**Product**
A floor-standing vacuum drying oven, 16 cubic foot class, with a front door.

**Who needs it and why**
Laboratories and small production rooms dry heat-sensitive goods in trays. Water and solvent must leave at low temperature, and the operator must watch the load meanwhile.

**Volume**
150 a year.

**Capacity**
- At least 400 litres
- Takes customers' aluminium shelves, 635 mm wide, on at least 20 levels; 13 in use at once, each with 9 kg of goods

**Performance**
- Up to 250 °C, reached within 3 hours when empty
- Loaded shelves within ±10% of the set temperature
- 100 Pa within 10 minutes, with the customer's 36 m³/h pump, which stands apart
- Resists water and solvent vapour

**Connections**
- Two KF25 ports to ISO 2861: one for the pump, one for air or inert gas
- 220 V single phase, at most 30 A, from a NEMA 10-50 socket

**Size and mass**
- Floor space 1,250 mm wide by 1,200 mm deep, door shut, fittings included, hoses not
- Height at most 1,450 mm
- At most 500 kg without shelves
- Can be rolled into place, then stands level

**Use and safety**
- All shelves visible with the door shut, and lit
- Door opens at least 160°
- Closing takes no more than 100 N at the hand
- If the temperature control fails, heating must still be cut off
- Outer panels no hotter than 60 °C in a 25 °C room; the oven works in rooms of 5 to 40 °C

**Service**
- Any heater can be changed on site, with the chamber left in the cabinet

---

**What the atmosphere does to a box this size**

The shelves need about 650 mm between walls. I take a chamber 650 wide, 762 deep and 902 high: 447 litres. Under vacuum each side wall carries 0.762 × 0.902 m × 101 kPa = 70 kN, and the door opening 59 kN. These forces come back in every cycle, with the metal at 250 °C. They shape the oven more than the 146 kg or so of loaded shelves.

A cylinder would carry vacuum better. But even at 400 litres, around a shelf space 650 × 808, it needs a bore of 1,037 mm. With 75 mm of insulation all round it is 1,187 wide, which leaves 63 mm beside it for controls. It also encloses about 640 litres to pump. The box wins.

**Thin walls and hoops**

A plain side wall, clamped at its edges and held to 75 MPa, needs √(0.38 × 0.101 × 762² / 75) = 17 mm. Such a shell weighs nearly 400 kg and breaks the mass limit. Instead the walls are 3 mm stainless 304, the back is 4 mm, and folded channels 100 × 55 × 3 stiffen them: three hoops round the shell and three ribs behind.

The hoops stand at a pitch of 210, so 110 mm of wall is free between them: 0.101 × 110² / (2 × 3²) = 68 MPa. On the back 150 mm is free, which gives 71 MPa. A hoop upright sees about 1.1 kN·m at mid-height. Over 18 cm³ that is 61 MPa, and the end thrust adds about 7.

**A window that seals itself**

Every shelf must be visible, so the door needs a full-height pane. Fixed in the door frame, it could follow the gasket only as far as frame, hinges and latches give, and the vacuum would strain them. I let it float: toughened glass 720 × 1016 × 25 on four springs, with 6 mm of travel. The atmosphere presses it straight onto the chamber's rim.

With the door latched, each spring is 7 mm shorter than when free, at 18.2 N/mm, so 510 N makes the first seal. The silicone gasket has a soft fin that follows the glass. It is an unbroken channel, pushed over a rim 15 mm wide. The rim is one ring of bar, closed by one butt weld, and its seat is milled flat after the chamber's last weld. A second pane, 4 mm thick, should guard the operator from heat and splinters; against heat it falls short so far, against splinters it is to be tested. LED bars light the chamber from between the panes.

The hinge pins lie 8 mm outside the cabinet's left side, so the door swings 186°. Two over-centre levers draw it shut. The latch side takes half the spring force, 255 N, and the first lever pushed down may carry it all. With a throw of 25 and the hand 150 from the pivot, that is 43 N before friction.

**Heat without air**

In vacuum there is little convection. Heated shelves would need live connections inside the chamber and would rule out the customers' own shelves. So I heat five walls from outside. The 52 shelf rails are spot-welded to the side walls and conduct heat to the shelves.

Ten heaters give 6,000 W: four of 860 W on the sides, 400 above, 840 below and four of 330 behind. At 220 V they draw 27.3 A. Stainless spreads heat badly, so each bay between stiffeners has its own strip of nichrome ribbon between mica sheets. A 2 mm aluminium channel clamps it to the wall.

Insulation is ceramic fibre board, 75 mm over the side, top and bottom bays and 50 over their hoops. At about 0.09 W/mK the bays lose 0.09 / 0.075 × 180 K = 216 W/m²; the back ribs, under only 30 mm, lose 540. Slots in the back panel let air through the gap round the insulation.

The controller reads a Pt100 on the right wall. A separate capillary thermostat reads a back heater and opens the contactor, so a stuck relay cannot keep the heat on.

**Pipes wide enough for the last 100 Pa**

At 100 Pa, 1.8 m of pipe with a 19 mm bore passes about 35 m³/h, roughly what the pump takes. A 10 mm bore would pass a thirteenth of that. Hence tube 22 × 1.5 to both valves and KF25 ports.

**Controls beside the chamber**

Controls under the chamber would add their height to a cabinet already 1,300 high. They go into a column 170 wide on the right, behind a partition that keeps the hot space apart.

The casing is a welded hood, lowered over the chamber and screwed down. Every heated wall lies behind a screwed cover: roof, back panel, and hatches in left wall, partition and floor.

**Making 150 a year**

Sheet parts are laser cut and folded, which needs no tools of their own. They therefore have plain bends and reliefs at the corners. The service panel is punched, because its 89 louvres are formed. The base is sawn tube, welded.

Hinge leaves, keepers, levers and hooks are investment cast in 304: 300 to 450 of each a year, in shapes that would waste much bar. The short mica sheets are cut with steel-rule dies. Valve parts are turned, and the gasket is moulded.

I buy glass, ribbon, porcelain terminals, casters, tube fittings, gauge, controller, thermostat and switchgear.

**Order of assembly**

1. Weld and coat the base and hood separately.
2. Weld the shell, with heater studs and rails put in while both ends are open. Add back, rim and hoops, then mill the seat.
3. Fit heaters, insulation and terminals.
4. Crane the chamber onto the open base. Lower the hood in front of its place and push it back.
5. Fit valves, pipes and switchgear, then covers, door, gasket and the last panels.

**Check against the brief**

- **Capacity:** met; 447 litres, 26 levels. A rail's 55 N bends it to 55 × 19 / 113 = 9 MPa. A shelf pushed to one side still has 4 mm of ledge on the other.
- **250 °C in 3 hours:** to be tested. The hot steel takes about 17 MJ, and the heaters give 65 MJ in that time. The top lags, as below.
- **±10% on the shelves:** missed by estimate, and the main doubt. With the side walls at 250 °C I estimate the top near 170, because its heater has only 400 W. It must get a larger share of the 6,000 W, which has to be worked out and tested.
- **100 Pa in 10 minutes:** to be tested. The ideal time is 0.447 / 36 h × ln(1013) = 5.2 minutes, before losses in pipe and valve.
- **Vapour:** to be tested with the customers' solvents, as some swell silicone or FKM. Vapour also meets stainless, glass, PTFE, the bronze valve bonnets and the gauge's copper seal.
- **Ports:** met; two KF25 flanges, 40 mm across.
- **Supply:** met at 220 V, with 27.3 A plus a fraction of an amp for control. Mains 10% high draw 30 A for heat alone, so the buyer has to name the highest voltage, and the watts must suit it. The third blade of a 10-50 plug is no earth contact by its standard but a neutral, so it stays unconnected, and the cord has two cores. A separate fixed conductor of 6 mm² joins an M5 stud on the rear post to the building's earth. Without it a fault could make the casing live, so an electrician fits it before the plug first goes in.
- **Size:** met; 1,145 wide over hinges and earth stud, 1,056 deep from lever grips to port fittings (1,191 with the levers raised), 1,308 high on its pads.
- **Mass:** met by estimate; about 428 kg with the dense fibre board. The third pane called for below makes it about 434.
- **Rolling and standing:** met; four levelling casters of 250 kg each, of which three alone would carry (434 + 146) / 3 = 193.
- **View and light:** view met; the window is 884 high, the stack of rails 806. Whether the LED bars stay under their rated 120 °C with the chamber at 250 °C is to be tested.
- **Door angle:** met, 186°.
- **Closing force:** met by calculation, 43 N plus friction.
- **Cut-off:** met by the circuit. In such a fault the rim may reach 270 °C, and the gasket must then be renewed.
- **Panels at 60 °C, rooms of 5 to 40 °C:** the metal is to be tested; the outer glass misses. Glass at 60 °C sheds only about 10 W/m²K × 35 K = 350 W/m², and two bare panes pass about three times that, so the door needs a heat-reflecting third pane. Still air would carry too much heat from it to the outer one, so a draught must pass between them; both have to be worked out and tested. The back ribs' 540 W/m² call for thicker board, or a sum that shows the slots' draught is enough. In a 40 °C room the relay's heat, about 30 W, may be too much for the control column; that isn't worked out yet.
- **Heater change:** missed for the bottom strips, met for the rest. For the bottom strips the oven must stand well clear of the ground; the right wall's strips go out through the roof, with every nut within 300 mm of roof or hatch. Loose blocks could slip and crush the fitter, so the base must get jacking points, with rated stands that lock into them. Their places, height and load have to be worked out.

Three weak spots come from my own choices, and stay open:

- **Glass stress:** a pane of 19 mm would work at up to 0.44 × 0.101 × 712² / 19² = 62 MPa, half its strength. A factor of four needs 28 mm, but float glass is made only up to 25. A burst would hurt someone, so the pane is 25 mm thick, which gives 36 MPa where 50 is commonly allowed for toughened glass. Stress from uneven heat comes on top, and must be worked out. With its retainers it hangs 460 N on the lower two guide screws, 28.5 mm from their seats: 6.6 N·m each. A pull of 3.2 kN keeps their shoulders seated under that, and they are tightened to 4. The door weighs about 78 kg and pulls its top hinge with 78 × 9.81 × 0.48 / 0.866 = 424 N, while each of its three M6 screws yields only at 20 mm² × 210 MPa = 4.2 kN.
- **Chamber peaks:** I estimate local peaks of 186 MPa, above the hot yield of about 118. Whether the metal settles there and outlasts the cycles must be worked out, and those spots stiffened if not. Then the first chamber must be proof-tested hot and evacuated.
- **Door height:** the pane's retainers clear the gasket by 10 mm when cold, and heat and vacuum use up most of that at the top. The door may hang no more than 2 mm low. Its hinges can't be adjusted, so the tolerances must be worked out to suit.

**Open points**

The model that follows has none of these changes yet, and all hold up its release:

- third pane, and the draught behind the outer one
- jacking points and stands
- top heater's watts
- whatever the chamber's peaks and the back ribs call for

design.py (build123d, millimetres) builds the pieces and their assembly, and ends with product, the parts list, where each made piece names the folder of its shop programs. Its other words: bodies: what moves as one, the first standing still; joins: how the copies of a body hold; joints: a tree, each at 0 in the pose drawn; stops: copies that meet at the end of a range; followers: pushed along until they touch; springs: their two ends; order: each copy with the way it comes from, and how far; show: about six seconds of the product at work; carries: the load of its use; yearly: how many are made in a year; spec: the ratings, loads, sizes and flows of such a product; tools: tool points with their payload; harnesses: wires and cables with their ends, holds and runs, cut to length; fills: oil, gas, sand, potting or vacuum in a vessel, not drawn. Part 1 of 6:

FILE: design.py
"""x = 0 is the cabinet's left side, y = 0 its front face, z = 0 the floor."""

import math

from build123d import *


RIGHT, BACK, UP = Vector(1, 0, 0), Vector(0, 1, 0), Vector(0, 0, 1)
LEFT, FRONT, DOWN = -RIGHT, -BACK, -UP
SIDES = (-1, 1)

# ---- Sheet and fastenings
T = 1.5  # sheets that carry
THIN = 1.2  # walls
COVER_T, INNER_HATCH_T = 1, 0.8  # roof, back panel and left hatch; the hatches in floor and partition
PILOT, SMALL_PILOT = 3.3, 2.3  # for the 4.2 and 2.9 sheet screws
CLEAR = {4: 4.5, 4.2: 5, 5: 5.5, 6: 6.6, 8: 9}
SINK = {5: 11.2, 6: 13.44}  # ISO 10642 heads
KNURL = 0.08  # what the ridges of a knurled or clinched pin add to its diameter
WAVE_T, RIBBED_T = 0.5, 0.8  # spring and locking washers, pressed flat
SCREW_NECK = 2.6  # between a shoulder screw's thread and shoulder
STUD_FLANGE, STUD_FLANGE_T, STUD_NECK = 6.5, 1, 2  # weld stud M5, ISO 13918 PT: its thread begins above the neck
STUD_FOOT = (15, 38, 2, 3)  # a heater's stud stands on a plate, which is spot welded to the wall: width, length, thickness, corner
STUD_HOLE, STUD_WINDOW = 9, (17, 42, 4)  # room for the stud and for its foot: the wall grows more than the mica, and less than the aluminium
G14, G12 = (13.157, 1.337), (20.955, 1.814)  # G1/4 and G1/2: diameter, pitch
M4_CORE, M8_CORE, G12_CORE, TAP_ROOM = 3.3, 6.8, 19.1, 3.5  # tap drills, which go so much deeper than the thread
DRILL_POINT = math.tan(math.radians(20))  # depth of a carbide drill's point for each mm of radius

# ---- Cabinet
WIDTH, DEPTH, HEIGHT = 1118, 880, 1200
FRONT_W = 948  # front surround and door
STEP = 90  # the control column stands back
Z0 = 100  # height of the casters
Z1, ZC, XC = Z0 + HEIGHT, Z0 + HEIGHT / 2, FRONT_W / 2
WALL_Z = (Z0 + T, Z1 - COVER_T)
REAR_Y = DEPTH - THIN  # face of the rear flanges
REAR_FLANGE = 20
SPLIT_X = FRONT_W + REAR_FLANGE  # seam between back panel and port panel
COLUMN_X, COLUMN_Y = (FRONT_W + WIDTH) / 2, (STEP + DEPTH) / 2
RIB_W, RIB_H, RIB_L = 40, 12, 680
BAR_W, BAR_T = 40, 6  # tapped bars behind hinges, latches and keepers
HOOD_FLANGE_Y, HOOD_SCREW_Y = (170, 750), (190, 460, 730)  # the walls are one hood, lowered over the chamber and screwed to the floor
HOOD_NOTCH_Z = 200  # below it the left wall's flange is cut away, to pass the base and the chamber's feet
REAR_SCREW_Z = [ZC + 240 * k for k in range(-2, 3)]
BACK_SCREWS = [(x, z) for x in (11, SPLIT_X - 10) for z in REAR_SCREW_Z] + [(XC + s * 160, z) for s in SIDES for z in (Z0 + 11, Z1 - 11)]
PORT_PANEL_SCREWS = [(x, z) for x in (SPLIT_X + 10, WIDTH - 11) for z in REAR_SCREW_Z]
VENT_SLOT, VENT_GRID, VENT_IN = (60, 4), (90, 15, 9, 8), 90  # two fields of 170 cm2 in the back panel

# ---- Each heated wall lies behind a screwed cover: the roof, the back panel and three hatches
CLEAT_W, CLEAT_FOOT, CLEAT_END, CLEAT_Z = 30, 25, 10, 1255  # the roof is screwed by cleats on its underside
CLEAT_Y, PARTITION_CLEAT_Y = [COLUMN_Y + 320 * k for k in (-1, 0, 1)], [COLUMN_Y + 200 * s for s in SIDES]
HEAD_TIE_Y, HEAD_TIE_H, HEAD_TIE_Z = (405, 515), 18, WALL_Z[1] - T  # it joins partition and panel head, and carries the interlock
LAP, LAP_PITCH = 18, 370  # a hatch overlaps its opening; its screws stand no further apart than this
LEFT_OPENING, LEFT_OPENING_Y = (720, 1040), 475
PARTITION_OPENING, PARTITION_OPENING_AT = (460, 450), (500, 535)  # for the right wall's probe and nuts; its boards and strips go out through the roof
FLOOR_OPENING, FLOOR_OPENING_Y, FLOOR_BAY = (820, 620), 440, (680, 74)  # the bay reaches forward between the casters
FLOOR_SEAM, FLOOR_SCREW_X, FLOOR_SCREW_Y = 1, (50, 300), 180  # its hatch is in halves that pass between the casters; the screws stand clear of the wheels

# ---- Base
CASTER_IN, CASTER_HOLES, CASTER_PLATE_T = 62, 70, 5
CASTERS = [(CASTER_IN, CASTER_IN), (FRONT_W - CASTER_IN, CASTER_IN), (CASTER_IN, DEPTH - CASTER_IN), (WIDTH - CASTER_IN, DEPTH - CASTER_IN)]
WHEEL_D, WHEEL_Y, PAD_Y, PAD_TRAVEL = 56, 47, -10, 12
CASTER_SEAT, CASTER_SEAT_T = 100, 10
BOX, CROSS_BOX, BOX_WALL = 40, 25, 2  # base tubes; the cross tube passes under the insulation
BASE_Z = Z0 + T + CASTER_SEAT_T + BOX / 2
BASE_TOP = BASE_Z + BOX / 2
BEARER_X = 434  # from the chamber's middle
BEARER_Y = (12, DEPTH - CASTER_IN - BOX / 2)
REAR_TUBE_X = (XC - BEARER_X - BOX / 2, WIDTH - 28)
RIVET_NUT_HOLE, WELD_VENT = 11, 5

# ---- Service panel
PANEL_MARGIN, PANEL_GAP, PANEL_DEEP, REVEAL = 25, 2, 18, 20
JAMBS, SILL_Z, HEAD_Z = (STEP + PANEL_MARGIN, DEPTH - PANEL_MARGIN), Z0 + PANEL_MARGIN, Z1 - PANEL_MARGIN
OPENING_W, OPENING_H = JAMBS[1] - JAMBS[0], HEAD_Z - SILL_Z
HEAD_LIP = 10  # the catches' pawls go behind it
LOUVRE_L, LOUVRE_W, LOUVRE_H = 60, 10, 3
LOUVRE_Z, LOUVRE_PITCH, LOUVRE_ROWS, LOUVRE_SPAN = 252, 30, 30, 200
CATCH_Z, CATCH_CUT, CATCH_PIVOT = 1218, (22, 72), (0, 23, -7)
PEG_D, PEG_HOLE, PEG_SPAN, PEG_IN = 6, 7.5, 250, 10
PANEL_FOOT = (WIDTH - 2 * THIN, COLUMN_Y, SILL_Z + 2 * THIN)  # the bend that it tilts on
PANEL_TILT, PANEL_LIFT = 5, 12  # it leans out until its stay catches, and is then lifted off stay and pegs
STAY_T, STAY_ARM, STAY_PLAY, STAY_Z = 3, 10, 3, 1237  # the last is the lower edge of the keeper's window
STAY_KEEPER_X, STAY_KEEPER_W, STAY_KEEPER_H = (WIDTH - REVEAL - 4, WIDTH - REVEAL), 40, 70

# ---- Chamber; its pieces are measured from the middle of the mouth
ROOM_W, ROOM_D, ROOM_H, ROOM_R = 650, 762, 902, 25
WALL, BACK_T = 3, 4
SHELL_W, SHELL_H = ROOM_W + 2 * WALL, ROOM_H + 2 * WALL
BREAK_T, FLANGE_T, FLANGE_W, FLANGE_H = 8, 6, 740, 1040
FLANGE_BACK, FLANGE_PLAY = T + BREAK_T + FLANGE_T, 1.5  # it slides over the welded shell, and is welded to the lip's back
LIP_W, LIP_DEEP = 15, 20  # the gasket's seat, a ring of flat bar on the shell's end, carries the pane's 65 kN
LIP_STOCK = 5  # on each of its faces; the seat is milled flat within 0.1 once the whole chamber is welded
MOUTH_Y = T + BREAK_T - LIP_DEEP
BACK_Y = MOUTH_Y + ROOM_D + BACK_T
GASKET_W, GASKET_H = 31, 21
GASKET_LEG, GASKET_PINCH, GASKET_GAP = 3, 0.8, 1  # a channel: its inner leg, its grip on the lip, its distance from the surround
FIN_PROUD, FIN_W, FIN_EDGE = 2, 5, 0.5  # a soft fin follows the glass's bow and makes the first seal
SURROUND_SCREW_X, SURROUND_SCREW_Z = [175 * k for k in range(-2, 3)], 501
SURROUND_HOLE, SURROUND_RISE = 8, 2  # at 250 C the outer screws move out by 1 and the upper ones rise by 3
HOOP_W, HOOP_H, HOOP_T = 100, 55, 3  # 65 to 75 MPa at mid-span under full vacuum
SLING_W, SLING_H, SLING_T, SLING_D, SLING_Z = 88, 82, 6, 20, 60  # two lifting eyes stand out of the insulation
HEATER_STUD_L, EARTH_STUD_L = 10, 12
WALL_Y = (FLANGE_BACK + BACK_Y) / 2
HOOP_PITCH = (BACK_Y - FLANGE_BACK + HOOP_W) / 4
BACK_PITCH = 250
HOOPS, BACK_RIBS = ([pitch * k for k in (-1, 0, 1)] for pitch in (HOOP_PITCH, BACK_PITCH))
WALL_BAYS, BACK_BAYS = ([pitch * (k - 1.5) for k in range(4)] for pitch in (HOOP_PITCH, BACK_PITCH))  # each is heated
FOOT_X = (300, BEARER_X + 18)
FOOT_Y = [WALL_Y + HOOPS[0], WALL_Y + HOOPS[-1]]
FOOT_H, FOOT_MITRE, FOOT_HOLE = 30, 60, 15  # the hole is wide, as the rear feet slide 3 when hot
FOOT_PAD_T, FOOT_PAD_HOLE = ZC - SHELL_H / 2 - HOOP_H - FOOT_H - BASE_TOP, 17  # it sits over the rivet nut's head
LEVELS, LEVEL_PITCH, SHELVES = 26, 31.75, 13
RAIL_W, RAIL_H, RAIL_T = 19, 12, 1
RAIL_L, RAIL_Y = 680, 355

# ---- Heaters and insulation, all
VOLTS, WATTS = 220, 6000
HEATER_W, MICA_T, MICA_CORNER = 92, 1, 2  # the two covers
CARD_W, CARD_T, CARD_X, CARD_END = 30, 0.8, 27, 7.5  # two wound cards, each 4.5 clear of the studs' feet, which fill the gap under the nuts
RIBBON_T, NICHROME = 0.1, 0.00112  # ohm mm, at working heat
ELEMENT_T = CARD_T + 2 * RIBBON_T
HEATER_T = ELEMENT_T + 2 * MICA_T
HEATER_PLATE_T, HEATER_PLATE_GAP = 2, 1  # an aluminium channel presses each strip on, and spreads its heat over the bay and up the hoops
HEATER_TOP = HEATER_T + HEATER_PLATE_T
SIDE_HEATER, DECK_HEATER = (820, 4), (570, 3)  # length of a strip, its studs; the back wall has the decks' size
# Ten heaters. Stainless spreads heat badly, so those on the hooped walls are parted into strips in series, one to a bay.
WINDINGS = {  # strip, the heater's watts, its number of strips, width of the ribbon
    "Side heater": (SIDE_HEATER, 860, 2, 3), "Top heater": (DECK_HEATER, 400, 4, 2), "Bottom heater": (DECK_HEATER, 840, 4, 4), "Back heater": (DECK_HEATER, 330, 1, 1)}
LEAD_IN, LEAD_D = 25, 14  # a loose ceramic sleeve takes the two terminal pins through the insulation
SLEEVE_HOLE = LEAD_D + 6  # in the plate, which outgrows the mica by 1.5
LEAD_HOLE, PIN_HOLE, POST_HOLE, STUB_HOLE = LEAD_D + 2, 4, 12, 42  # in the insulation; the last in the back ribs
NUT_ROOM, NUT_ROOM_OFF, GAUGE_NUT_ROOM = (90, 90, 11), 16, 50  # in its outer layer, for a crowfoot spanner
TAIL_D, TAIL_HEAD, TAIL_X = 2, (4, ELEMENT_T - RIBBON_T), 4
TAIL_Z, TAIL_PROUD = MICA_T + RIBBON_T, 8
TERMINAL, TERMINAL_MOUTH = (36, 15, 19), 2  # a porcelain screw block holds each sleeve down and shrouds the pins
TERMINAL_HOLES = [(s * 13, TERMINAL[1] / 2, TERMINAL[2] / 2) for s in SIDES]  # for its two fixing screws
TERMINAL_GRIPS, TERMINAL_SCREW_L = [(s * TAIL_X, TAIL_D / 2, 5) for s in SIDES], 4  # where its screws bear on the pins
ANGLE_FOOT, ANGLE_H = 22, 16  # an angle carries two blocks, and stands on two posts in the hoop between them
POST_X, POST_OFF, POST_FLATS, POST_STUD, POST_THREAD_L, POST_WASHER_T = 35, 21, 8, 8, 10, 1
BOARD_T, BACK_WRAP_T = 25, 30  # one board lies in each bay and two over bays and hoops; behind, the tubes leave room for one of 30
WRAP_T, SLAB_Z = 2 * BOARD_T, HOOP_H - BOARD_T
JACKET, BACK_JACKET = HOOP_H + WRAP_T, HOOP_H + BACK_WRAP_T
LEAD_H, BACK_LEAD_H = JACKET + POST_WASHER_T, BACK_JACKET + POST_WASHER_T
FOIL_T, FOIL_HOLE = 0.1, 36  # the earthed foil keeps well clear of the terminals
BOTTOM_W, BOTTOM_SEAM, BOTTOM_END = 800, 8, BEARER_Y[1] - 6  # the bottom boards lie between the base's tubes, in halves that pass the floor's opening
SIDE_PIN_SPAN, DECK_PIN_SPAN, PIN_PROUD, CLIP_H = 430, 200, 5, 7
# The two sensors share no wall, heater or fuse.
PROBE_SPOT, PROBE_BOSS_D, PROBE_BOSS_H = (35, -225), 16, 16  # on the right wall, which carries shelves: under its middle hoop, between its two heaters
SENSOR_BLOCK, SENSOR_X, SENSOR_STUD_L = (48, 30, 12), 24, 25  # on a back heater's plate, it carries the limit's bulb over a card
BULB_D, BULB_L = 5, 65
WELL_D, WELL_L, WELL_BORE, WELL_SEAT, WELL_PRESS = 12, 55, BULB_D + 0.1, 10, 0.03
PROBE_THREAD_L, PROBE_TAP_L, PROBE_H = 10, 12, 100

# ---- Door; its pieces are measured shut, from the middle of the mouth
DOOR_OPEN = 93
DOOR_GAP, DOOR_T, STILE_W, RECESS = 22, 66, 75, 36
DOOR_IN, DOOR_OUT, LINER_Y = -DOOR_GAP, -DOOR_GAP - DOOR_T, -DOOR_GAP - RECESS
LINER_W = FRONT_W - 2 * STILE_W
WINDOW_W, WINDOW_H = 660, 884
REVEAL_W, REVEAL_H = 670, 896
SHIELD_W, SHIELD_H, SHIELD_T, TAPE_W, TAPE_T = 694, 918, 4, 15, 1.5  # outer pane
SHIELD_Y = DOOR_OUT + T + TAPE_T
REVEAL_DEEP = LINER_Y - THIN - SHIELD_Y - SHIELD_T - TAPE_T
DOOR_RAIL_H = 105
LINER_SCREW_X, LINER_SCREW_Z = [134 * (k - 2.5) for k in range(6)], HEIGHT / 2 - 10
PLUG_X, PLUG_Z, PLUG_D = -380, 572, 10
PANE_W, PANE_H, PANE_T = 720, 1016, 25  # full vacuum loads it to 36 MPa, where toughened glass is allowed 50
PANE_Y = -18 - PANE_T / 2  # its middle, with the springs let out
PANE_FLOAT = 6
RETAINER_H, CUSHION_T = 19, 1.5  # the retainers stay outside the gasket's fin when the chamber is hot
RETAINER_Z = PANE_H / 2 + CUSHION_T + T
LUG_L, LUG_W, LUG_H, LUG_T = 76, 20, 30, 3
GUIDE_X, GUIDE_UP = 24, 14
GUIDE_D, GUIDE_L, GUIDE_HOLE, SPRING_BLOCK_T = 10, 30, 10.5, 15  # the lower two shoulder screws carry the pane's 460 N
GUIDE_PLAY = 2.5  # each way in the upper lug, for the glass's tolerance and its 1.3 of growth when hot
GUIDE_Z = RETAINER_Z + GUIDE_UP
SPRING_Y = DOOR_OUT + 2 * T + SPRING_BLOCK_T
SPRING_D, SPRING_WIRE, SPRING_COILS, SPRING_FREE = 16, 2.2, 5, 31  # 18 N/mm: 510 N on the gasket when latched
SPRING_L = GUIDE_L - LUG_T
LAMP_L, LAMP_Y, LAMP_HOLE_Z = 800, LINER_Y - THIN - REVEAL_DEEP / 2, -425
LAMP_T, LAMP_SCREW_X = 6, (-380, 0, 380)
DOOR_CABLE_Z, DOOR_CABLE_OFF, DOOR_CABLE_HOLE = 235, 32, 16
SOCKET_Y, SOCKET_Z, SOCKET_THREAD = 78, 170, (8, 1)  # the door's lead plugs in behind the lower hinge

# ---- Hinges and latches
HINGE_R, HINGE_H, KNUCKLE_H, LEAF_L, LEAF_T = 8, 76, 37, 58, 5
HINGE_X, HINGE_Y, LEAF_FACE = -HINGE_R, -DOOR_GAP / 2, HINGE_R - LEAF_T
HINGE_MID, HINGE_PITCH = 728, 433
HINGE_Z = [HINGE_MID + k * HINGE_PITCH for k in (-1, 0, 1)]
LEAF_HOLES = [(48, -24), (34, 0), (48, 24)]  # from the pin, up
HINGE_BAR_HOLES = [(a, z - HINGE_MID + b) for z in HINGE_Z for a, b in LEAF_HOLES]
HINGE_PIN, BUSH_D, BUSH_PRESS, BUSH_FLANGE, HINGE_BAR_W, HINGE_BAR_OFF = 8, 11, 0.04, 1.5, 30, 41
HINGE_PIN_L, HINGE_KNURL = 75, (59, 73)  # the knurl stays within the upper knuckle
HINGE_SWING = 180 + 2 * math.degrees(math.atan(LEAF_FACE / LEAF_L))  # until the leaves meet
KEEPER_Y, KEEPER_Z = 28, [ZC - 192, ZC + 192]
KEEPER_D, KEEPER_H, KEEPER_PLATE_T = 12, 38, 4
KEEPER_SET = 2.5  # the keepers shift so far each way in slots, which sets the latches' tension
LATCH_Y, LATCH_DROP = -58, 6  # the middle of a base's screws; it lies so far below its keeper
LATCH_Z = [z - LATCH_DROP for z in KEEPER_Z]
LATCH_HOLES = [(a * 12, b * 28) for a in SIDES for b in SIDES]
LATCH_PLATE, LATCH_PLATE_OFF, LATCH_PLATE_T = (54, 90, 5), 4, 7
BOSS, BOSS_R, BOSS_H = Vector(15, -4), 13, 15  # the lever's pivot; lever, hook and ramp are measured from it
KEEPER_AT = Vector(KEEPER_Y - LATCH_Y, LATCH_DROP) - BOSS
CAST_FILLET, CAST_ROUND = 0.8, 2.5
HUB, HUB_R, HUB_H, HUB_ROUND = Vector(4, -6), 19, 20, 5
LEVER_T, EYE_R, THROW, OVER_CENTRE, LEVER_SWING = 9.6, 8, 25, 5, 80
HOOK_PIN = (-THROW * KEEPER_AT.normalized()).rotate(Axis.Z, OVER_CENTRE)
HOOK_T, HOOK_W, HOOK_ROUNDS, HOOK_DROOP = 11, 11.5, (2, 4.2), 7  # off its keeper, the hook sinks so many degrees onto the hub
CLAW_DROP, CLAW_CURL = 15, 15
HOOK_PEG_D, HOOK_PEG_H = 4, 6  # two pegs under the hook
LIFT_PEG = Vector(-7, 16.5)  # as the lever rises, this one climbs the base's ramp and lifts the claw 4 clear of the keeper
RAMP, RAMP_H = [(0, 12, 2), (14, 25, 3), (14, 47, 3), (7.5, 47, 1.2)], 23.5
HOOK_SWING = 205  # thrown right back, until the other peg meets the lever
STOP_PEG = HOOK_PIN + Vector(0, -EYE_R - HOOK_PEG_D).rotate(Axis.Z, -HOOK_SWING)
DOG_R, DOG_H, DOG_PLAY, DOG_ARC = (8, 12.4), 5, 1, (180 - LEVER_SWING) / 2  # two dogs on the lever stop against two on the boss
LEVER_PIVOT, LEVER_SHOULDER, LEVER_SEAT, HOOK_PIVOT, HOOK_SHOULDER = 10, 12, 13, 8, 10  # shoulder screws, ISO 7379
HUB_RECESS, HUB_FLOOR = 19, 10.5  # it leaves 1.5 for the wave washer, which is 0.8 thick and 2 high when free
HOOK_Z = (LEVER_T + HOOK_SHOULDER) / 2
TANG_X, TANG_W = -7, 14
CRANK, CRANK_TOP, CRANK_FOOT, GRIP_TOP, GRIP_END, GRIP_T = 31, -48, -92, -40, -183, 18

# ---- Controls and pipework
GAUGE_Z, CONTROLLER_Z, VENT_Z, VACUUM_Z, SWITCH_Z = 1190, 1000, 670, 550, 278
DIAL_X, SWITCH_X, DIAL_SCREWS = 1010, 1073, 14
SWITCH_CUT, CONTROLLER_CUT, GAUGE_D = (28.5, 22), 92, 63
VALVE_D, VALVE_BACK, VALVE_SEAT, VALVE_BORE, VALVE_ROOM = 60, -72, -50, 16, 25  # from the panel's face
VALVE_SIDE, VALVE_FLAT = -36, 26  # side port
NECK, NECK_H, BONNET_THREAD, BONNET_H, STEM_THREAD = (36, 1.5), 10, (28, 1.5), 24, (12, 1.75)
STEM_D, VALVE_LIFT, SEAL_Z, KNOB_SEAT, KNOB_TOP = 14, 7, -13, 31, 52
RELIEF, STEM_RELIEF, RELIEF_DEEP, UNION_THREAD_L, NUT_D, NUT_H, NUT_RECESS = 2.5, 3, 1.2, 14, 54, 8, 1
SEAL_W, BONNET_ROOT, STEM_ROOT, BONNET_END = 2.7, 21.8, 10.8, -20  # grooves for 2 mm O-rings
SEAL_SPAN = (SEAL_Z - SEAL_W / 2, SEAL_Z + SEAL_W / 2)
DISC_D, DISC_T, DISC_HOLE, DISC_THREAD_L, STEM_HEAD, CENTRE_HOLE = 20, 5, 4.2, 9, 6, 2.5
DISC_NOSE, SEAT_CHAMFER = 14, 0.5  # a cone on a narrow seat: 1 N m at the knob gives 13 MPa or more
DISC_Z = VALVE_SEAT - SEAT_CHAMFER - (VALVE_BORE - DISC_NOSE) / 2
SPANNER_FLATS, SPANNER_Z, PIN_SPANNER = 27, NECK_H + 4, (3, 22.5, 4)  # the nut's holes: diameter, radius, depth
KNOB_D, KNOB_HUB, KNOB_RIM, KNOB_BORE, KNOB_SKIRT, KNOB_STUB, KNOB_FLAT = 48, 28, 13, 8, 13, 15, 3
FLUTES, FLUTE_D, FLUTE_R, SET_SCREW_Z = 8, 12, 28.5, KNOB_SEAT + 4
VALVE_TURN = 360 * VALVE_LIFT / STEM_THREAD[1]
TUBE, GAUGE_TUBE = (22, 1.5, 44), (6.35, 0.9, 20)  # diameter, wall, bend radius
TUBE_BORE = TUBE[0] - 2 * TUBE[1]  # through it a pump of 36 m3/h reaches 67 Pa in 8 minutes
TUBE_NUT, GAUGE_NUT, GAUGE_SPIGOT, SPIGOT_PLAY = 32, 14, 10, 0.2  # the fittings' flats and weld ends
STUB_X, TUBE_Y = 280, 853  # a stub goes out through each back rib, and brings its nut within reach of the spanner
GAUGE_STUB, GAUGE_STUB_H, GAUGE_SEAT = (13.5, 1.6), 52, 6  # pipe DN8
FITTING_SEAL_T, FITTING_STUD, FITTING_FLATS = 1.5, 13, 30  # every parallel pipe thread seals on a ring
ELBOW_NECK, ELBOW_NECK_L, ELBOW_SEAL_T = 18, 3.5, 2  # adjustable stud end, ISO 1179-3: the O-ring hugs its plain neck
*STUBS, GAUGE_STUB_Z = BACK_RIBS
UNION_SEAT, ELBOW_H, ELBOW_SEAT, GAUGE_BACK, GAUGE_SCREWS = 10, 26, 20, 52, 21
PORT_Z = [z + s * (VALVE_FLAT + ELBOW_SEAL_T + ELBOW_H) for s, z in zip(SIDES, (VACUUM_Z, VENT_Z))]
PORT_H, PORT_SEAT, PORT_PCD, RING_WEB = 32, -5, 52, 3.9
PORT_FLANGE_D, PORT_FLANGE_T, PORT_SOCKET = 64, 4, TUBE[0] + SPIGOT_PLAY
PORT_TUBE_Y = (STEP - VALVE_SIDE + ELBOW_SEAT, DEPTH + PORT_SEAT)

# ---- Electrics, all
SPACER_H = 10
GEAR_X = FRONT_W + SPACER_H + T  # face of the gear plate
GEAR_Y, GEAR_Z = (270, 813), (800, 1130)
GEAR_STUDS = [(y, z) for y in (290, 780) for z in (820, 1110)]
DIN_Y, DIN_Z, DIN_L, BREAKER_RAIL_L = 570, 1000, 320, 54
SINK_Y, SINK_H, SINK_SCREWS, RELAY_SCREWS = 335, 50, 34, 23.8
SUPPLY_Y, FUSE_Y, CONTACTOR_Y, BANK_Y = 433, 459.5, 499.5, (558, 630)
BANK_W, STOP_W, BREAKER_W = 72, 8, 35.6
# rail devices: width, height, depth of the shoulders, height of the nose, depth, terminals in a row
SUPPLY_SIZE, FUSE_SIZE, CONTACTOR_SIZE = (18, 90, 36, 45, 52, 2), (35, 80, 38, 45, 58, 2), (45, 85, 68, 51, 90, 3)
BANK_SIZE, BREAKER_SIZE, STOP_SIZE = (BANK_W, 58, 38, 36, 65, 10), (BREAKER_W, 85, 44, 45, 68, 2), (STOP_W, 45, 22, 30, 28, 1)
HATCH_W, HATCH_H, HATCH_Z, HATCH_T = 80, 160, 985, 2  # a window in the port panel, through which the breaker is wired
HATCH_SCREWS = [(COLUMN_X + a * (HATCH_W / 2 - 4), DEPTH + HATCH_T, HATCH_Z + b * (HATCH_H / 2 + 8)) for a in SIDES for b in SIDES]
RELAY_W, RELAY_L, RELAY_H, RELAY_DECK, RELAY_NOTCH = 45, 60, 23, 16, (8, 11)
CORD_D, TIE_H = 15, 4.5
GLAND_Z = 830
MAIN_EARTH = (WIDTH, 867, 340)  # outside, in the rear post, for the conductor from the building's earth
BOND_STUD, PANEL_STUD = (760, 225), (790, 200)  # in the partition, for chamber and service panel: y, z
REAR_STUDS = [(760, 380), (790, 330)]  # in the partition, for back panel and port panel: y, z
BASE_STUD, FLOOR_EARTH = (560, 200), (COLUMN_X, 560, Z0 + T)  # in the partition, for the base; in the floor
BACK_EARTH, PORT_EARTH = (890, REAR_Y, 380), (1075, REAR_Y, 330)
PANEL_EARTH = (OPENING_W / 2 - PANEL_GAP - THIN, PANEL_STUD[1] - ZC, -PEG_IN)  # inside the service panel's rear flange
INTERLOCK_X, INTERLOCK_Y, INTERLOCK_Z = 1060, 400, 1235  # middle of the head of the service panel's switch
INTERLOCK_W, INTERLOCK_L, INTERLOCK_HEAD, INTERLOCK_GLAND = 31, 96, 28, 20
INTERLOCK_HOLES = [(s * 10, -19) for s in SIDES]
TONGUE_W, TONGUE_T, TONGUE_SPAN, TONGUE_HOLES = 16, 3, (-6, 45.5), (27.5, 39.5)
BRACKET_W, BRACKET_T, BRACKET_FOOT = 36, 4, 30
HEATER_GROMMET, PROBE_GROMMET, LAMP_GROMMET = (594, 1274), (185, 475), (140, 130)  # in the partition: y, z


# ======================================================================== features

def at(point, z=UP, x=None):
    """A place, by its origin and the ways of its z and x."""
    return Plane(point, x_dir=x, z_dir=z).location


def block(x, y, z, mode=Mode.ADD):
    """A box; each size is a pair of ends, or a width about zero."""
    ends = [sorted(s) if isinstance(s, tuple) else (-s / 2, s / 2) for s in (x, y, z)]
    with Locations(tuple(a for a, b in ends)):
        Box(*(b - a for a, b in ends), align=Align.MIN, mode=mode)


def rods(d, starts, way, length, mode=Mode.ADD):
    with Locations(*[at(p, way) for p in starts]):
        Cylinder(d / 2, length, align=(Align.CENTER, Align.CENTER, Align.MIN), mode=mode)


def holes(d, starts, way, depth):
    rods(d, starts, way, depth, Mode.SUBTRACT)


def countersunk(m, starts, way, depth):
    with Locations(*[at(p, -way) for p in starts]):
        CounterSinkHole(CLEAR[m] / 2, SINK[m] / 2, depth, 90)


def turned(*profile, centre=(0, 0, 0), mode=Mode.ADD):
    """Revolves (r, z) or (r, z, corner radius) points about an upright axis."""
    revolve(Plane(centre, x_dir=RIGHT, z_dir=FRONT) * outline(profile), Axis(centre, UP), mode=mode)


def hexagon(across, z0, z1, plane=Plane.XY, mode=Mode.ADD):
    with BuildSketch(plane.offset(z0)) as flats:
        RegularPolygon(across / 2, 6, major_radius=False)
    extrude(flats.sketch, z1 - z0, mode=mode)


def outline(points):
    """A face from (x, y) or (x, y, corner radius) points."""
    with BuildSketch() as shape:
        Polygon(*[p[:2] for p in points], align=None)
        for x, y, radius in [p for p in points if len(p) == 3]:
            fillet(shape.vertices().sort_by_distance((x, y, 0))[0], radius)
    return shape.sketch


def prism(plane, face, span, mode=Mode.ADD):
    """Extrudes a face drawn in a main plane between two values of the third coordinate, or by a width about zero."""
    start, end = span if isinstance(span, tuple) else (-span / 2, span / 2)
    way = Vector(*map(abs, plane.z_dir))
    extrude(Pos(way * start) * (plane * face), end - start, dir=way, mode=mode)


def folded(points, t, radius=None):
    """The section of a folded sheet that lies to the left of the points; the inner radius is t unless given."""
    radius, path = radius or t, [Vector(p) for p in points]
    lefts = [(b - a).normalized().rotate(Axis.Z, 90) for a, b in zip(path, path[1:])]
    near, far = [], []
    for p, m, n in zip(path, lefts[:1] + lefts, lefts + lefts[-1:]):
        q, turn = p + (m + n) * (t / (1 + m.dot(n))), m.cross(n).Z
        bend = abs(turn) > 1e-6
        near.append((p.X, p.Y, radius + t * (turn > 0)) if bend else (p.X, p.Y))
        far.append((q.X, q.Y, radius + t * (turn < 0)) if bend else (q.X, q.Y))
    return outline(near + far[::-1])


def mouth(offset):
    """The chamber's inner outline, grown by an offset."""
    with BuildSketch() as shape:
        RectangleRounded(ROOM_W + 2 * offset, ROOM_H + 2 * offset, ROOM_R + offset)
    return shape.sketch


def plate(w, h, t, radius=2):
    with BuildSketch() as blank:
        RectangleRounded(w, h, radius)
    extrude(blank.sketch, t)


def bent(points, d, wall, radius):
    """A tube, or with no wall a wire, bent through the points."""
    with BuildLine() as path:
        FilletPolyline(*points, radius=radius)
    with BuildSketch(Plane(points[0], z_dir=Vector(points[1]) - Vector(points[0]))) as ring:
        Circle(d / 2)
        if wall:
            Circle(d / 2 - wall, mode=Mode.SUBTRACT)
    sweep(ring.sketch, path.wire())


def square(pitch):
    return [(a * pitch / 2, b * pitch / 2) for a in SIDES for b in SIDES]


def rear_pilots():
    holes(PILOT, [(x, DEPTH, z) for x, z in BACK_SCREWS + PORT_PANEL_SCREWS], FRONT, 4)


def lap_screws(opening):
    """Evenly spaced spots round an opening, in the middle of its hatch's lap."""
    w, h = (side + LAP for side in opening)
    across, up = (math.ceil(side / LAP_PITCH) for side in (w, h))
    return [(round(w * (i / across - 0.5)), round(h * (k / up - 0.5))) for i in range(across + 1) for k in range(up + 1) if i in (0, across) or k in (0, up)]


def hatch_outline(opening, lap=0):
    with BuildSketch() as shape:
        RectangleRounded(opening[0] + 2 * lap, opening[1] + 2 * lap, 5)
    return shape.sketch


def floor_outline(lap=0, seam=0):
    """Half of the floor's opening with its bay, grown by a lap; y runs toward the front."""
    x, y, neck = FLOOR_OPENING[0] / 2 + lap, FLOOR_OPENING[1] / 2 + lap, FLOOR_BAY[0] / 2 + lap
    return outline([(seam / 2, -y), (x, -y, 5), (x, y, 5), (neck, y, 5), (neck, y + FLOOR_BAY[1], 5), (seam / 2, y + FLOOR_BAY[1])])


def hatchway(place, face, spots):
    """An opening, and the pilot holes for its hatch."""
    extrude(place * face, 2 * T, both=True, mode=Mode.SUBTRACT)
    with Locations(*on([place], spots)):
        Cylinder(PILOT / 2, 4 * T, mode=Mode.SUBTRACT)


LEFT_LAP, PARTITION_LAP = lap_screws(LEFT_OPENING), lap_screws(PARTITION_OPENING)
FLOOR_LAP = [*[((FLOOR_OPENING[0] + LAP) / 2, s * FLOOR_SCREW_Y) for s in SIDES],
             *[(x, s * (FLOOR_OPENING[1] + LAP) / 2 + bay) for x in FLOOR_SCREW_X for s, bay in zip(SIDES, (0, FLOOR_BAY[1]))]]


# ======================================================================== base and cabinet

def deck(z, t, way):
    """Floor or roof: the cabinet's plan, with a rear flange folded up (way 1) or down."""
    plan = [(0, 0, 2 * T), (FRONT_W, 0, 2 * T), (FRONT_W, STEP), (WIDTH, STEP, 2 * T), (WIDTH, REAR_Y, 2 * T), (0, REAR_Y, 2 * THIN)]
    prism(Plane.XY, outline(plan), (z, z + way * t))
    block((REAR_FLANGE - 1, WIDTH - REAR_FLANGE + 1), (REAR_Y - 3 * t, DEPTH), (z, z + way * t), Mode.SUBTRACT)  # bend reliefs
    flange = [(REAR_Y - 4 * t, z), (REAR_Y, z), (REAR_Y, z + way * REAR_FLANGE)]
    prism(Plane.YZ, folded(flange[::way], t), (REAR_FLANGE + 1, WIDTH - REAR_FLANGE - 1))
    rear_pilots()


def make_floor():
    with BuildPart() as floor:
        deck(Z0, T, 1)
        block((0, THIN + 3 * T), (HOOD_FLANGE_Y[0] - 2, HOOD_FLANGE_Y[1] + 2), (Z0, Z0 + T), Mode.SUBTRACT)  # bend reliefs
        prism(Plane.XZ, folded([(THIN, Z0 + REAR_FLANGE), (THIN, Z0), (THIN + 4 * T, Z0)], T), HOOD_FLANGE_Y)
        holes(PILOT, [p.position for p in WALL_SCREWS], RIGHT, 4)
        holes(PILOT, [p.position for p in PARTITION_SCREWS], DOWN, 4)
        holes(5, [FLOOR_EARTH], DOWN, T)
        holes(10, [(x + a, y + b, Z0) for x, y in CASTERS for a, b in square(CASTER_HOLES)], UP, T)
        for half in FLOOR_HALVES:
            hatchway(half, floor_outline(), FLOOR_LAP)
    return floor.part


def make_roof():
    with BuildPart() as roof:
        deck(Z1, COVER_T, -1)
    return roof.part


def make_roof_cleat():
    top = WALL_Z[1] - CLEAT_Z
    with BuildPart() as cleat:
        prism(Plane.YZ, folded([(top, -CLEAT_FOOT), (top, 0), (-CLEAT_END, 0)], T), CLEAT_W)
        holes(PILOT, [(0, 0)], DOWN, T)
    return cleat.part


def make_hatch(face, spots, t):
    with BuildPart() as hatch:
        prism(Plane.XY, face, (0, t))
        holes(CLEAR[4.2], spots, UP, t)
    return hatch.part


def make_left_hatch():
    return make_hatch(hatch_outline(LEFT_OPENING, LAP), LEFT_LAP, COVER_T)


def make_partition_hatch():
    return make_hatch(hatch_outline(PARTITION_OPENING, LAP), PARTITION_LAP, INNER_HATCH_T)


def make_floor_hatch():
    return make_hatch(floor_outline(LAP, FLOOR_SEAM), FLOOR_LAP, INNER_HATCH_T)


def make_caster_seat():
    with BuildPart() as seat:
        plate(CASTER_SEAT, CASTER_SEAT, CASTER_SEAT_T, 5)
        holes(8, square(CASTER_HOLES), UP, CASTER_SEAT_T)  # M8
    return seat.part


def box_tube(span, wide=BOX, high=BOX):
    with BuildSketch() as section:
        RectangleRounded(wide, high, 2 * BOX_WALL)
        RectangleRounded(wide - 2 * BOX_WALL, high - 2 * BOX_WALL, BOX_WALL, mode=Mode.SUBTRACT)
    prism(Plane.YZ, section.sketch, span)


def make_base_bearer():
    with BuildPart() as bearer:
        box_tube(BEARER_Y)
        holes(RIVET_NUT_HOLE, [(y, 0, 0) for y in FOOT_Y], UP, BOX)
    return bearer.part


def make_base_cross_tube():
    with BuildPart() as tube:
        box_tube(2 * BEARER_X - BOX, CROSS_BOX, CROSS_BOX)
        holes(WELD_VENT, [(0, 0, 0)], UP, BOX)
    return tube.part


def make_base_rear_tube():
    with BuildPart() as tube:
        box_tube(REAR_TUBE_X)
    return tube.part


def make_front_surround():
    with BuildPart() as surround:
        prism(Plane.XY, folded([(0, STEP), (0, 0), (FRONT_W, 0), (FRONT_W, STEP)], T), WALL_Z)
        prism(Plane.XZ, Pos(XC, ZC) * mouth(LIP_W + 5), (0, T), Mode.SUBTRACT)
        holes(SURROUND_HOLE, [(XC + x, 0, ZC - SURROUND_SCREW_Z) for x in SURROUND_SCREW_X], BACK, T)
        with BuildSketch(Plane.XZ):
            with Locations(*[(XC + x, ZC + SURROUND_SCREW_Z + SURROUND_RISE / 2) for x in SURROUND_SCREW_X]):
                RectangleRounded(SURROUND_HOLE, SURROUND_HOLE + SURROUND_RISE, 3)
        extrude(amount=-T, mode=Mode.SUBTRACT)
        holes(CLEAR[6], [(0, HINGE_Y + a, z + b) for z in HINGE_Z for a, b in LEAF_HOLES], RIGHT, T)
        with BuildSketch(Plane.YZ.offset(FRONT_W)):
            with Locations(*[(KEEPER_Y + a, z + b) for z in KEEPER_Z for a, b in LATCH_HOLES]):
                SlotCenterToCenter(2 * KEEPER_SET, CLEAR[5])
        extrude(amount=-T, mode=Mode.SUBTRACT)
        holes(SOCKET_THREAD[0] + 0.2, [SOCKET.position], RIGHT, T)
    return surround.part


def make_left_wall():
    with BuildPart() as wall:
        prism(Plane.XY, folded([(REAR_FLANGE, REAR_Y), (0, REAR_Y), (0, STEP)], THIN), WALL_Z)
        block((0, REAR_FLANGE), (REAR_Y - 3 * THIN, DEPTH), (Z0, HOOD_NOTCH_Z), Mode.SUBTRACT)
        holes(CLEAR[4.2], [p.position for p in WALL_SCREWS] + [(0, y, CLEAT_Z) for y in CLEAT_Y], RIGHT, THIN)
        hatchway(LEFT_HATCH, hatch_outline(LEFT_OPENING), LEFT_LAP)
        rear_pilots()
    return wall.part


def crossing(stub_z, run, d):
    """The notch, as depths and heights, by which a line from the chamber's back to the column passes the partition and its flange."""
    z = round(ZC + stub_z + run.Z * (SPLIT_X - XC - STUB_X) / run.X)
    room = round((d / 2 * run.length + REAR_FLANGE * abs(run.Z)) / run.X + 4)
    return (TUBE_Y - round(d / 2 + 5), DEPTH), (z - room, z + room)


def make_partition():
    face, foot = FRONT_W - THIN, WALL_Z[0]
    notches = [*map(crossing, BACK_RIBS, RUNS, (TUBE[0], TUBE[0], GAUGE_TUBE[0])), crossing(SWITCH_Z - ZC, RIGHT, BULB_D)]
    with BuildPart() as wall:
        prism(Plane.XY, folded([(SPLIT_X + REAR_FLANGE, REAR_Y), (face, REAR_Y), (face, STEP)], THIN), WALL_Z)
        block((XC, WIDTH), (HOOD_FLANGE_Y[0] - 2, HOOD_FLANGE_Y[1] + 2), (Z0, foot + 3 * THIN), Mode.SUBTRACT)  # bend reliefs
        prism(Plane.XZ, folded([(face, foot + 4 * THIN), (face, foot), (SPLIT_X, foot)], THIN), HOOD_FLANGE_Y)
        holes(CLEAR[4.2], [p.position for p in PARTITION_SCREWS], DOWN, THIN)
        block((XC, WIDTH), (REAR_Y - 5, DEPTH), (Z1 - REAR_FLANGE - 1, Z1), Mode.SUBTRACT)  # room for the roof's flange
        block((XC, WIDTH), (BEARER_Y[1] - 2, DEPTH), (Z0, BASE_TOP + 2), Mode.SUBTRACT)  # slides over the base's rear tube
        for notch in notches:  # the tubes and the capillary go in from behind
            block((XC, WIDTH), *notch, Mode.SUBTRACT)
        holes(5, [(FRONT_W, *p) for p in [*GEAR_STUDS, BOND_STUD, PANEL_STUD, *REAR_STUDS, BASE_STUD]], LEFT, THIN)
        holes(30, [(FRONT_W, *HEATER_GROMMET)], LEFT, THIN)
        holes(12, [(FRONT_W, *PROBE_GROMMET), (FRONT_W, *LAMP_GROMMET)], LEFT, THIN)
        holes(CLEAR[4.2], [(FRONT_W, y, CLEAT_Z) for y in PARTITION_CLEAT_Y], LEFT, THIN)
        hatchway(PARTITION_HATCH, hatch_outline(PARTITION_OPENING), PARTITION_LAP)
        rear_pilots()
    return wall.part


def make_control_column():
    with BuildPart() as column:
        prism(Plane.XY, folded([(FRONT_W, STEP), (WIDTH, STEP), (WIDTH, JAMBS[0]), (WIDTH - REVEAL, JAMBS[0])], T), WALL_Z)
        with BuildSketch(Plane.XZ.offset(-STEP)):
            with Locations((COLUMN_X, GAUGE_Z)):
                Circle(GAUGE_D / 2 + 0.5)
            with Locations((COLUMN_X, CONTROLLER_Z)):
                Rectangle(CONTROLLER_CUT, CONTROLLER_CUT)  # 1/4 DIN cut-out
            with Locations((COLUMN_X, VENT_Z), (COLUMN_X, VACUUM_Z)):
                Circle(NECK[0] / 2 + 0.25)
            with Locations((DIAL_X, SWITCH_Z)):
                Circle(5)
                with GridLocations(2 * DIAL_SCREWS, 0, 2, 1):
                    Circle(CLEAR[4] / 2)
            with Locations((SWITCH_X, SWITCH_Z)):
                Rectangle(*SWITCH_CUT)
        extrude(amount=-T, mode=Mode.SUBTRACT)
    return column.part


def make_rear_post():
    with BuildPart() as post:
        prism(Plane.XY, folded([(WIDTH - REVEAL, JAMBS[1]), (WIDTH, JAMBS[1]), (WIDTH, REAR_Y), (WIDTH - REAR_FLANGE, REAR_Y)], T), WALL_Z)
        block((XC, CASTERS[3][0] + CASTER_SEAT / 2 + 2), (JAMBS[1], DEPTH), (Z0, WALL_Z[0] + CASTER_SEAT_T + 2), Mode.SUBTRACT)  # passes the caster's seat
        holes(5, [MAIN_EARTH], LEFT, T)
        rear_pilots()
    return post.part


def make_panel_sill():
    with BuildPart() as sill:
        prism(Plane.XZ, folded([(WIDTH, WALL_Z[0]), (WIDTH, SILL_Z), (WIDTH - REVEAL, SILL_Z)], T), JAMBS)
        holes(PEG_D, [p.position for p in PEGS], UP, T)
    return sill.part


def make_panel_head():
    lip = WIDTH - REVEAL + T
    with BuildPart() as head:
        prism(Plane.XZ, folded([(lip, HEAD_Z - HEAD_LIP), (lip, HEAD_Z), (WIDTH, HEAD_Z), (WIDTH, WALL_Z[1])], T), JAMBS)
        for y in CLEAT_Y[::2]:  # tabs for the roof's cleats
            block((lip - T, lip), (y - CLEAT_W / 2, y + CLEAT_W / 2), (CLEAT_Z - CLEAT_END, HEAD_Z - HEAD_LIP))
            holes(CLEAR[4.2], [(lip, y, CLEAT_Z)], LEFT, T)
    return head.part


def make_head_tie():
    top, toe = WALL_Z[1], WALL_Z[1] - HEAD_TIE_H
    with BuildPart() as tie:
        prism(Plane.XZ, folded([(WIDTH - T, toe), (WIDTH - T, top), (FRONT_W, top), (FRONT_W, toe)], T), HEAD_TIE_Y)
    return tie.part


def make_stay_keeper():
    with BuildPart() as keeper:
        block(STAY_KEEPER_X, STAY_KEEPER_W, (HEAD_TIE_Z - STAY_KEEPER_H, HEAD_TIE_Z))
        block(STAY_KEEPER_X, 4 * STAY_T, (STAY_Z, STAY_Z + STAY_ARM + PANEL_LIFT + 2 * STAY_PLAY), Mode.SUBTRACT)
        fillet(keeper.edges().filter_by(Axis.X), 2)
    return keeper.part


def make_panel_stay():
    """An arm that reaches through the keeper's window; its barb meets the keeper when the panel leans out."""
    foot, catch, under = Vector(PANEL_FOOT[::2]), STAY_KEEPER_X[0], STAY_Z + STAY_PLAY
    face, edge, top = WIDTH - THIN, WIDTH - PANEL_DEEP + 2, HEAD_Z - PANEL_GAP - THIN

    def leaning(x, z):
        return tuple(foot + (Vector(x, z) - foot).rotate(Axis.Z, PANEL_TILT))[:2]

    barb = [(*leaning(catch - STAY_ARM, under + STAY_ARM), 4), (*leaning(catch - STAY_ARM, under - STAY_ARM), 4),
            (*leaning(catch, under - STAY_ARM), 2), (*leaning(catch, under), 1.5)]
    root = [(edge, under, 4), (face - 4, under - 20), (face, under - 20), (face, top - 3), (face - 3, top), (edge, top), (edge, under + STAY_ARM, 4)]
    with BuildPart() as stay:
        prism(Plane.XZ, outline(barb + root), STAY_T)
    return stay.part


def make_panel_rib():
    with BuildPart() as rib:
        prism(Plane.YZ, folded([(-RIB_W / 2, RIB_H), (-RIB_W / 2, 0), (RIB_W / 2, 0), (RIB_W / 2, RIB_H)], THIN), RIB_L)
    return rib.part


def make_back_panel():
    with BuildPart() as panel:
        block((1, SPLIT_X - 0.5), (REAR_Y, REAR_Y + COVER_T), (Z0 + 1, Z1 - 1))
        fillet(panel.edges().filter_by(Axis.Y), 2)
        holes(CLEAR[4.2], [(x, DEPTH, z) for x, z in BACK_SCREWS], FRONT, THIN)
        holes(5, [BACK_EARTH], BACK, THIN)
        with BuildSketch(Plane.XZ.offset(-DEPTH)):  # air for the gap round the insulation
            with Locations((XC, Z0 + VENT_IN), (XC, Z1 - VENT_IN)):
                with GridLocations(*VENT_GRID):
                    SlotOverall(*VENT_SLOT)
        extrude(amount=THIN, mode=Mode.SUBTRACT)
    return panel.part

def make_port_panel():
    with BuildPart() as panel:
        block((SPLIT_X + 0.5, WIDTH - 1), (REAR_Y, DEPTH), (Z0 + 1, Z1 - 1))
        fillet(panel.edges().filter_by(Axis.Y), 2)
        holes(CLEAR[4.2], [(x, DEPTH, z) for x, z in PORT_PANEL_SCREWS], FRONT, THIN)
        holes(5, [PORT_EARTH], BACK, THIN)
        holes(29, [p.position for p in PORTS], FRONT, THIN)
        holes(PILOT, [p.position for p in PORT_SCREWS], FRONT, THIN)
        holes(25.5, [GLAND.position], FRONT, THIN)
        holes(PILOT, HATCH_SCREWS, FRONT, HATCH_T + THIN)
        with Locations((COLUMN_X, DEPTH, HATCH_Z)):
            Box(HATCH_W, 2 * T, HATCH_H, mode=Mode.SUBTRACT)
    return panel.part


def make_breaker_cover():
    with BuildPart() as cover:
        with BuildSketch(Plane.XZ.offset(-DEPTH)):
            with Locations((COLUMN_X, HATCH_Z)):
                RectangleRounded(HATCH_W + 12, HATCH_H + 32, 4)
            with Locations((COLUMN_X, DIN_Z)):
                Rectangle(BREAKER_W + 1, BREAKER_SIZE[3] + 1, mode=Mode.SUBTRACT)
        extrude(amount=-HATCH_T)
        holes(CLEAR[4.2], HATCH_SCREWS, FRONT, HATCH_T)
    return cover.part


def louvre_hood(z):
    """What a louvre punch raises over the level z; its cut edge looks down the panel."""
    with BuildPart() as hood:
        prism(Plane.YZ, outline([(-LOUVRE_W / 2, z), (LOUVRE_W / 2, z), (-LOUVRE_W / 2, z + LOUVRE_H)]), LOUVRE_L)
        crest = LOUVRE_L / 2 - LOUVRE_H
        prism(Plane.XZ, outline([(-LOUVRE_L / 2, z), (LOUVRE_L / 2, z), (crest, z + LOUVRE_H), (-crest, z + LOUVRE_H)]), LOUVRE_W, Mode.INTERSECT)
    return hood.part


LOUVRES = [(c * LOUVRE_SPAN, LOUVRE_Z - ZC + r * LOUVRE_PITCH) for c in (-1, 0, 1) for r in range(LOUVRE_ROWS - (c == 0))]


def make_service_panel():
    half, foot, head = OPENING_W / 2 - PANEL_GAP, -OPENING_H / 2, OPENING_H / 2 - PANEL_GAP
    with BuildPart() as panel:
        prism(Plane.XZ, folded([(half, -PANEL_DEEP), (half, 0), (-half, 0), (-half, -PANEL_DEEP)], THIN), (foot + 3, head - 3))
        prism(Plane.YZ, folded([(head, -PANEL_DEEP), (head, 0), (foot, 0), (foot, -PANEL_DEEP)], THIN), 2 * (half - 3))
        with Locations(*[(s * LOUVRE_SPAN, CATCH_Z - ZC) for s in SIDES]):
            Box(*CATCH_CUT, 2 * T, mode=Mode.SUBTRACT)
        holes(PEG_HOLE, [(s * PEG_SPAN, foot, -PEG_IN) for s in SIDES], BACK, THIN)
        holes(5, [PANEL_EARTH], RIGHT, THIN)  # earth stud
        outside, inside = louvre_hood(0), louvre_hood(-THIN)
        with Locations(*LOUVRES):
            add(outside)
            add(inside, mode=Mode.SUBTRACT)
    return panel.part


# ======================================================================== chamber

def make_chamber_half():
    x, z = SHELL_W / 2, SHELL_H / 2
    with BuildPart() as half:
        prism(Plane.XZ, folded([(x, 0), (x, z), (-x, z), (-x, 0)], WALL, ROOM_R), (MOUTH_Y + LIP_DEEP, MOUTH_Y + ROOM_D))
    return half.part


def make_chamber_back():
    with BuildPart() as back:
        prism(Plane.XY, mouth(WALL), (0, BACK_T))
        holes(TUBE[0] + SPIGOT_PLAY, [(STUB_X, z) for z in STUBS], UP, BACK_T)
        holes(GAUGE_STUB[0] + SPIGOT_PLAY, [(STUB_X, GAUGE_STUB_Z)], UP, BACK_T)
    return back.part


def make_gasket_lip():
    """One ring, closed by a butt weld. It is flush with the inner wall, and its seam to the shell lies inside the chamber, off the seat."""
    with BuildPart() as lip:
        prism(Plane.XZ, mouth(LIP_W), (0, LIP_DEEP))
        prism(Plane.XZ, mouth(0), (0, LIP_DEEP), Mode.SUBTRACT)
    return lip.part


def make_chamber_flange():
    with BuildPart() as flange:
        plate(FLANGE_W, FLANGE_H, FLANGE_T, 10)
        prism(Plane.XY, mouth(WALL + FLANGE_PLAY), (0, FLANGE_T), Mode.SUBTRACT)
        holes(6, [(x, s * SURROUND_SCREW_Z) for x in SURROUND_SCREW_X for s in SIDES], UP, FLANGE_T)  # M6
    return flange.part


def make_heat_break():
    with BuildPart() as strip:
        plate(FLANGE_W, 30, BREAK_T, MICA_CORNER)
        holes(8, [(x, 0) for x in SURROUND_SCREW_X], UP, BREAK_T)
    return strip.part


def stiffener(length, toe=0):
    """A folded channel that stands on its toes."""
    x = HOOP_W / 2
    prism(Plane.XZ, folded([(x, toe), (x, HOOP_H), (-x, HOOP_H), (-x, toe)], HOOP_T), length)


def posts(heater, rows=(0,)):
    """Where the posts of the terminal brackets stand, on hoops or ribs in these rows."""
    return [(x + s * POST_X, lead(heater) - POST_OFF) for x in rows for s in SIDES]


def on_web(spots):
    return [(x, y, HOOP_H) for x, y in spots]


def hoop_side(length):
    """Four make a hoop: the flanges follow the shell's bends and meet in mitres, the webs edge to edge; the gaps at their own bends vent it."""
    knee, bend = HOOP_H - 2 * HOOP_T, ROOM_R + WALL
    stiffener(length + 2 * knee, -bend)
    with BuildSketch() as scrap:
        with Locations((0, -2 * bend)):
            RectangleRounded(length, 4 * bend, bend)
        Polygon((length / 2 - bend, -bend), (length / 2 + knee, -bend), (length / 2 + knee, knee), align=None)
        mirror(about=Plane.YZ)
    prism(Plane.YZ, scrap.sketch, HOOP_W, Mode.SUBTRACT)
    block(HOOP_W - 5 * HOOP_T, length + 2 * (HOOP_H - HOOP_T), (HOOP_H - HOOP_T, HOOP_H))


def make_hoop_upright():
    with BuildPart() as upright:
        hoop_side(SHELL_H)
        holes(5, on_web(posts(SIDE_HEATER)), DOWN, HOOP_T)  # M5
        holes(LEAD_HOLE, on_web([PROBE_SPOT]), DOWN, HOOP_T)  # for the probe, where the hoop bends half as much as at mid-span
    return upright.part


def make_hoop_beam():
    with BuildPart() as beam:
        hoop_side(SHELL_W)
        holes(5, on_web(posts(DECK_HEATER)), DOWN, HOOP_T)  # M5
    return beam.part


def make_back_rib():
    with BuildPart() as rib:
        stiffener(SHELL_W)
        holes(STUB_HOLE, [(0, STUB_X)], UP, HOOP_H)
        holes(5, on_web(posts(DECK_HEATER)), DOWN, HOOP_T)  # M5
    return rib.part


def make_lifting_eye():
    foot, head = SLING_W / 2, SLING_D
    with BuildPart() as eye:
        prism(Plane.XZ, outline([(-foot, 0), (foot, 0), (head, SLING_H, head), (-head, SLING_H, head)]), SLING_T)
        holes(SLING_D, [(0, -SLING_T / 2, SLING_Z)], BACK, SLING_T)
    return eye.part


def make_chamber_foot():
    """A tube under the hoop; its slanted end lays the bolt open."""
    heel, toe = (x - BEARER_X for x in FOOT_X)
    with BuildPart() as foot:
        box_tube((heel, toe), high=FOOT_H)
        instep = toe - FOOT_H * math.tan(math.radians(FOOT_MITRE))
        prism(Plane.XZ, outline([(toe, -FOOT_H / 2), (toe, FOOT_H / 2), (instep, FOOT_H / 2)]), BOX, Mode.SUBTRACT)
        holes(FOOT_HOLE, [(0, 0, -FOOT_H / 2)], UP, BOX_WALL)
    return foot.part


def make_foot_pad():
    with BuildPart() as pad:
        block(BOX, BOX, (0, FOOT_PAD_T))
        holes(FOOT_PAD_HOLE, [(0, 0)], UP, FOOT_PAD_T)
    return pad.part


def make_shelf_rail():
    with BuildPart() as rail:
        prism(Plane.YZ, folded([(-RAIL_H, 0), (0, 0), (0, RAIL_W)], RAIL_T), RAIL_L)
    return rail.part
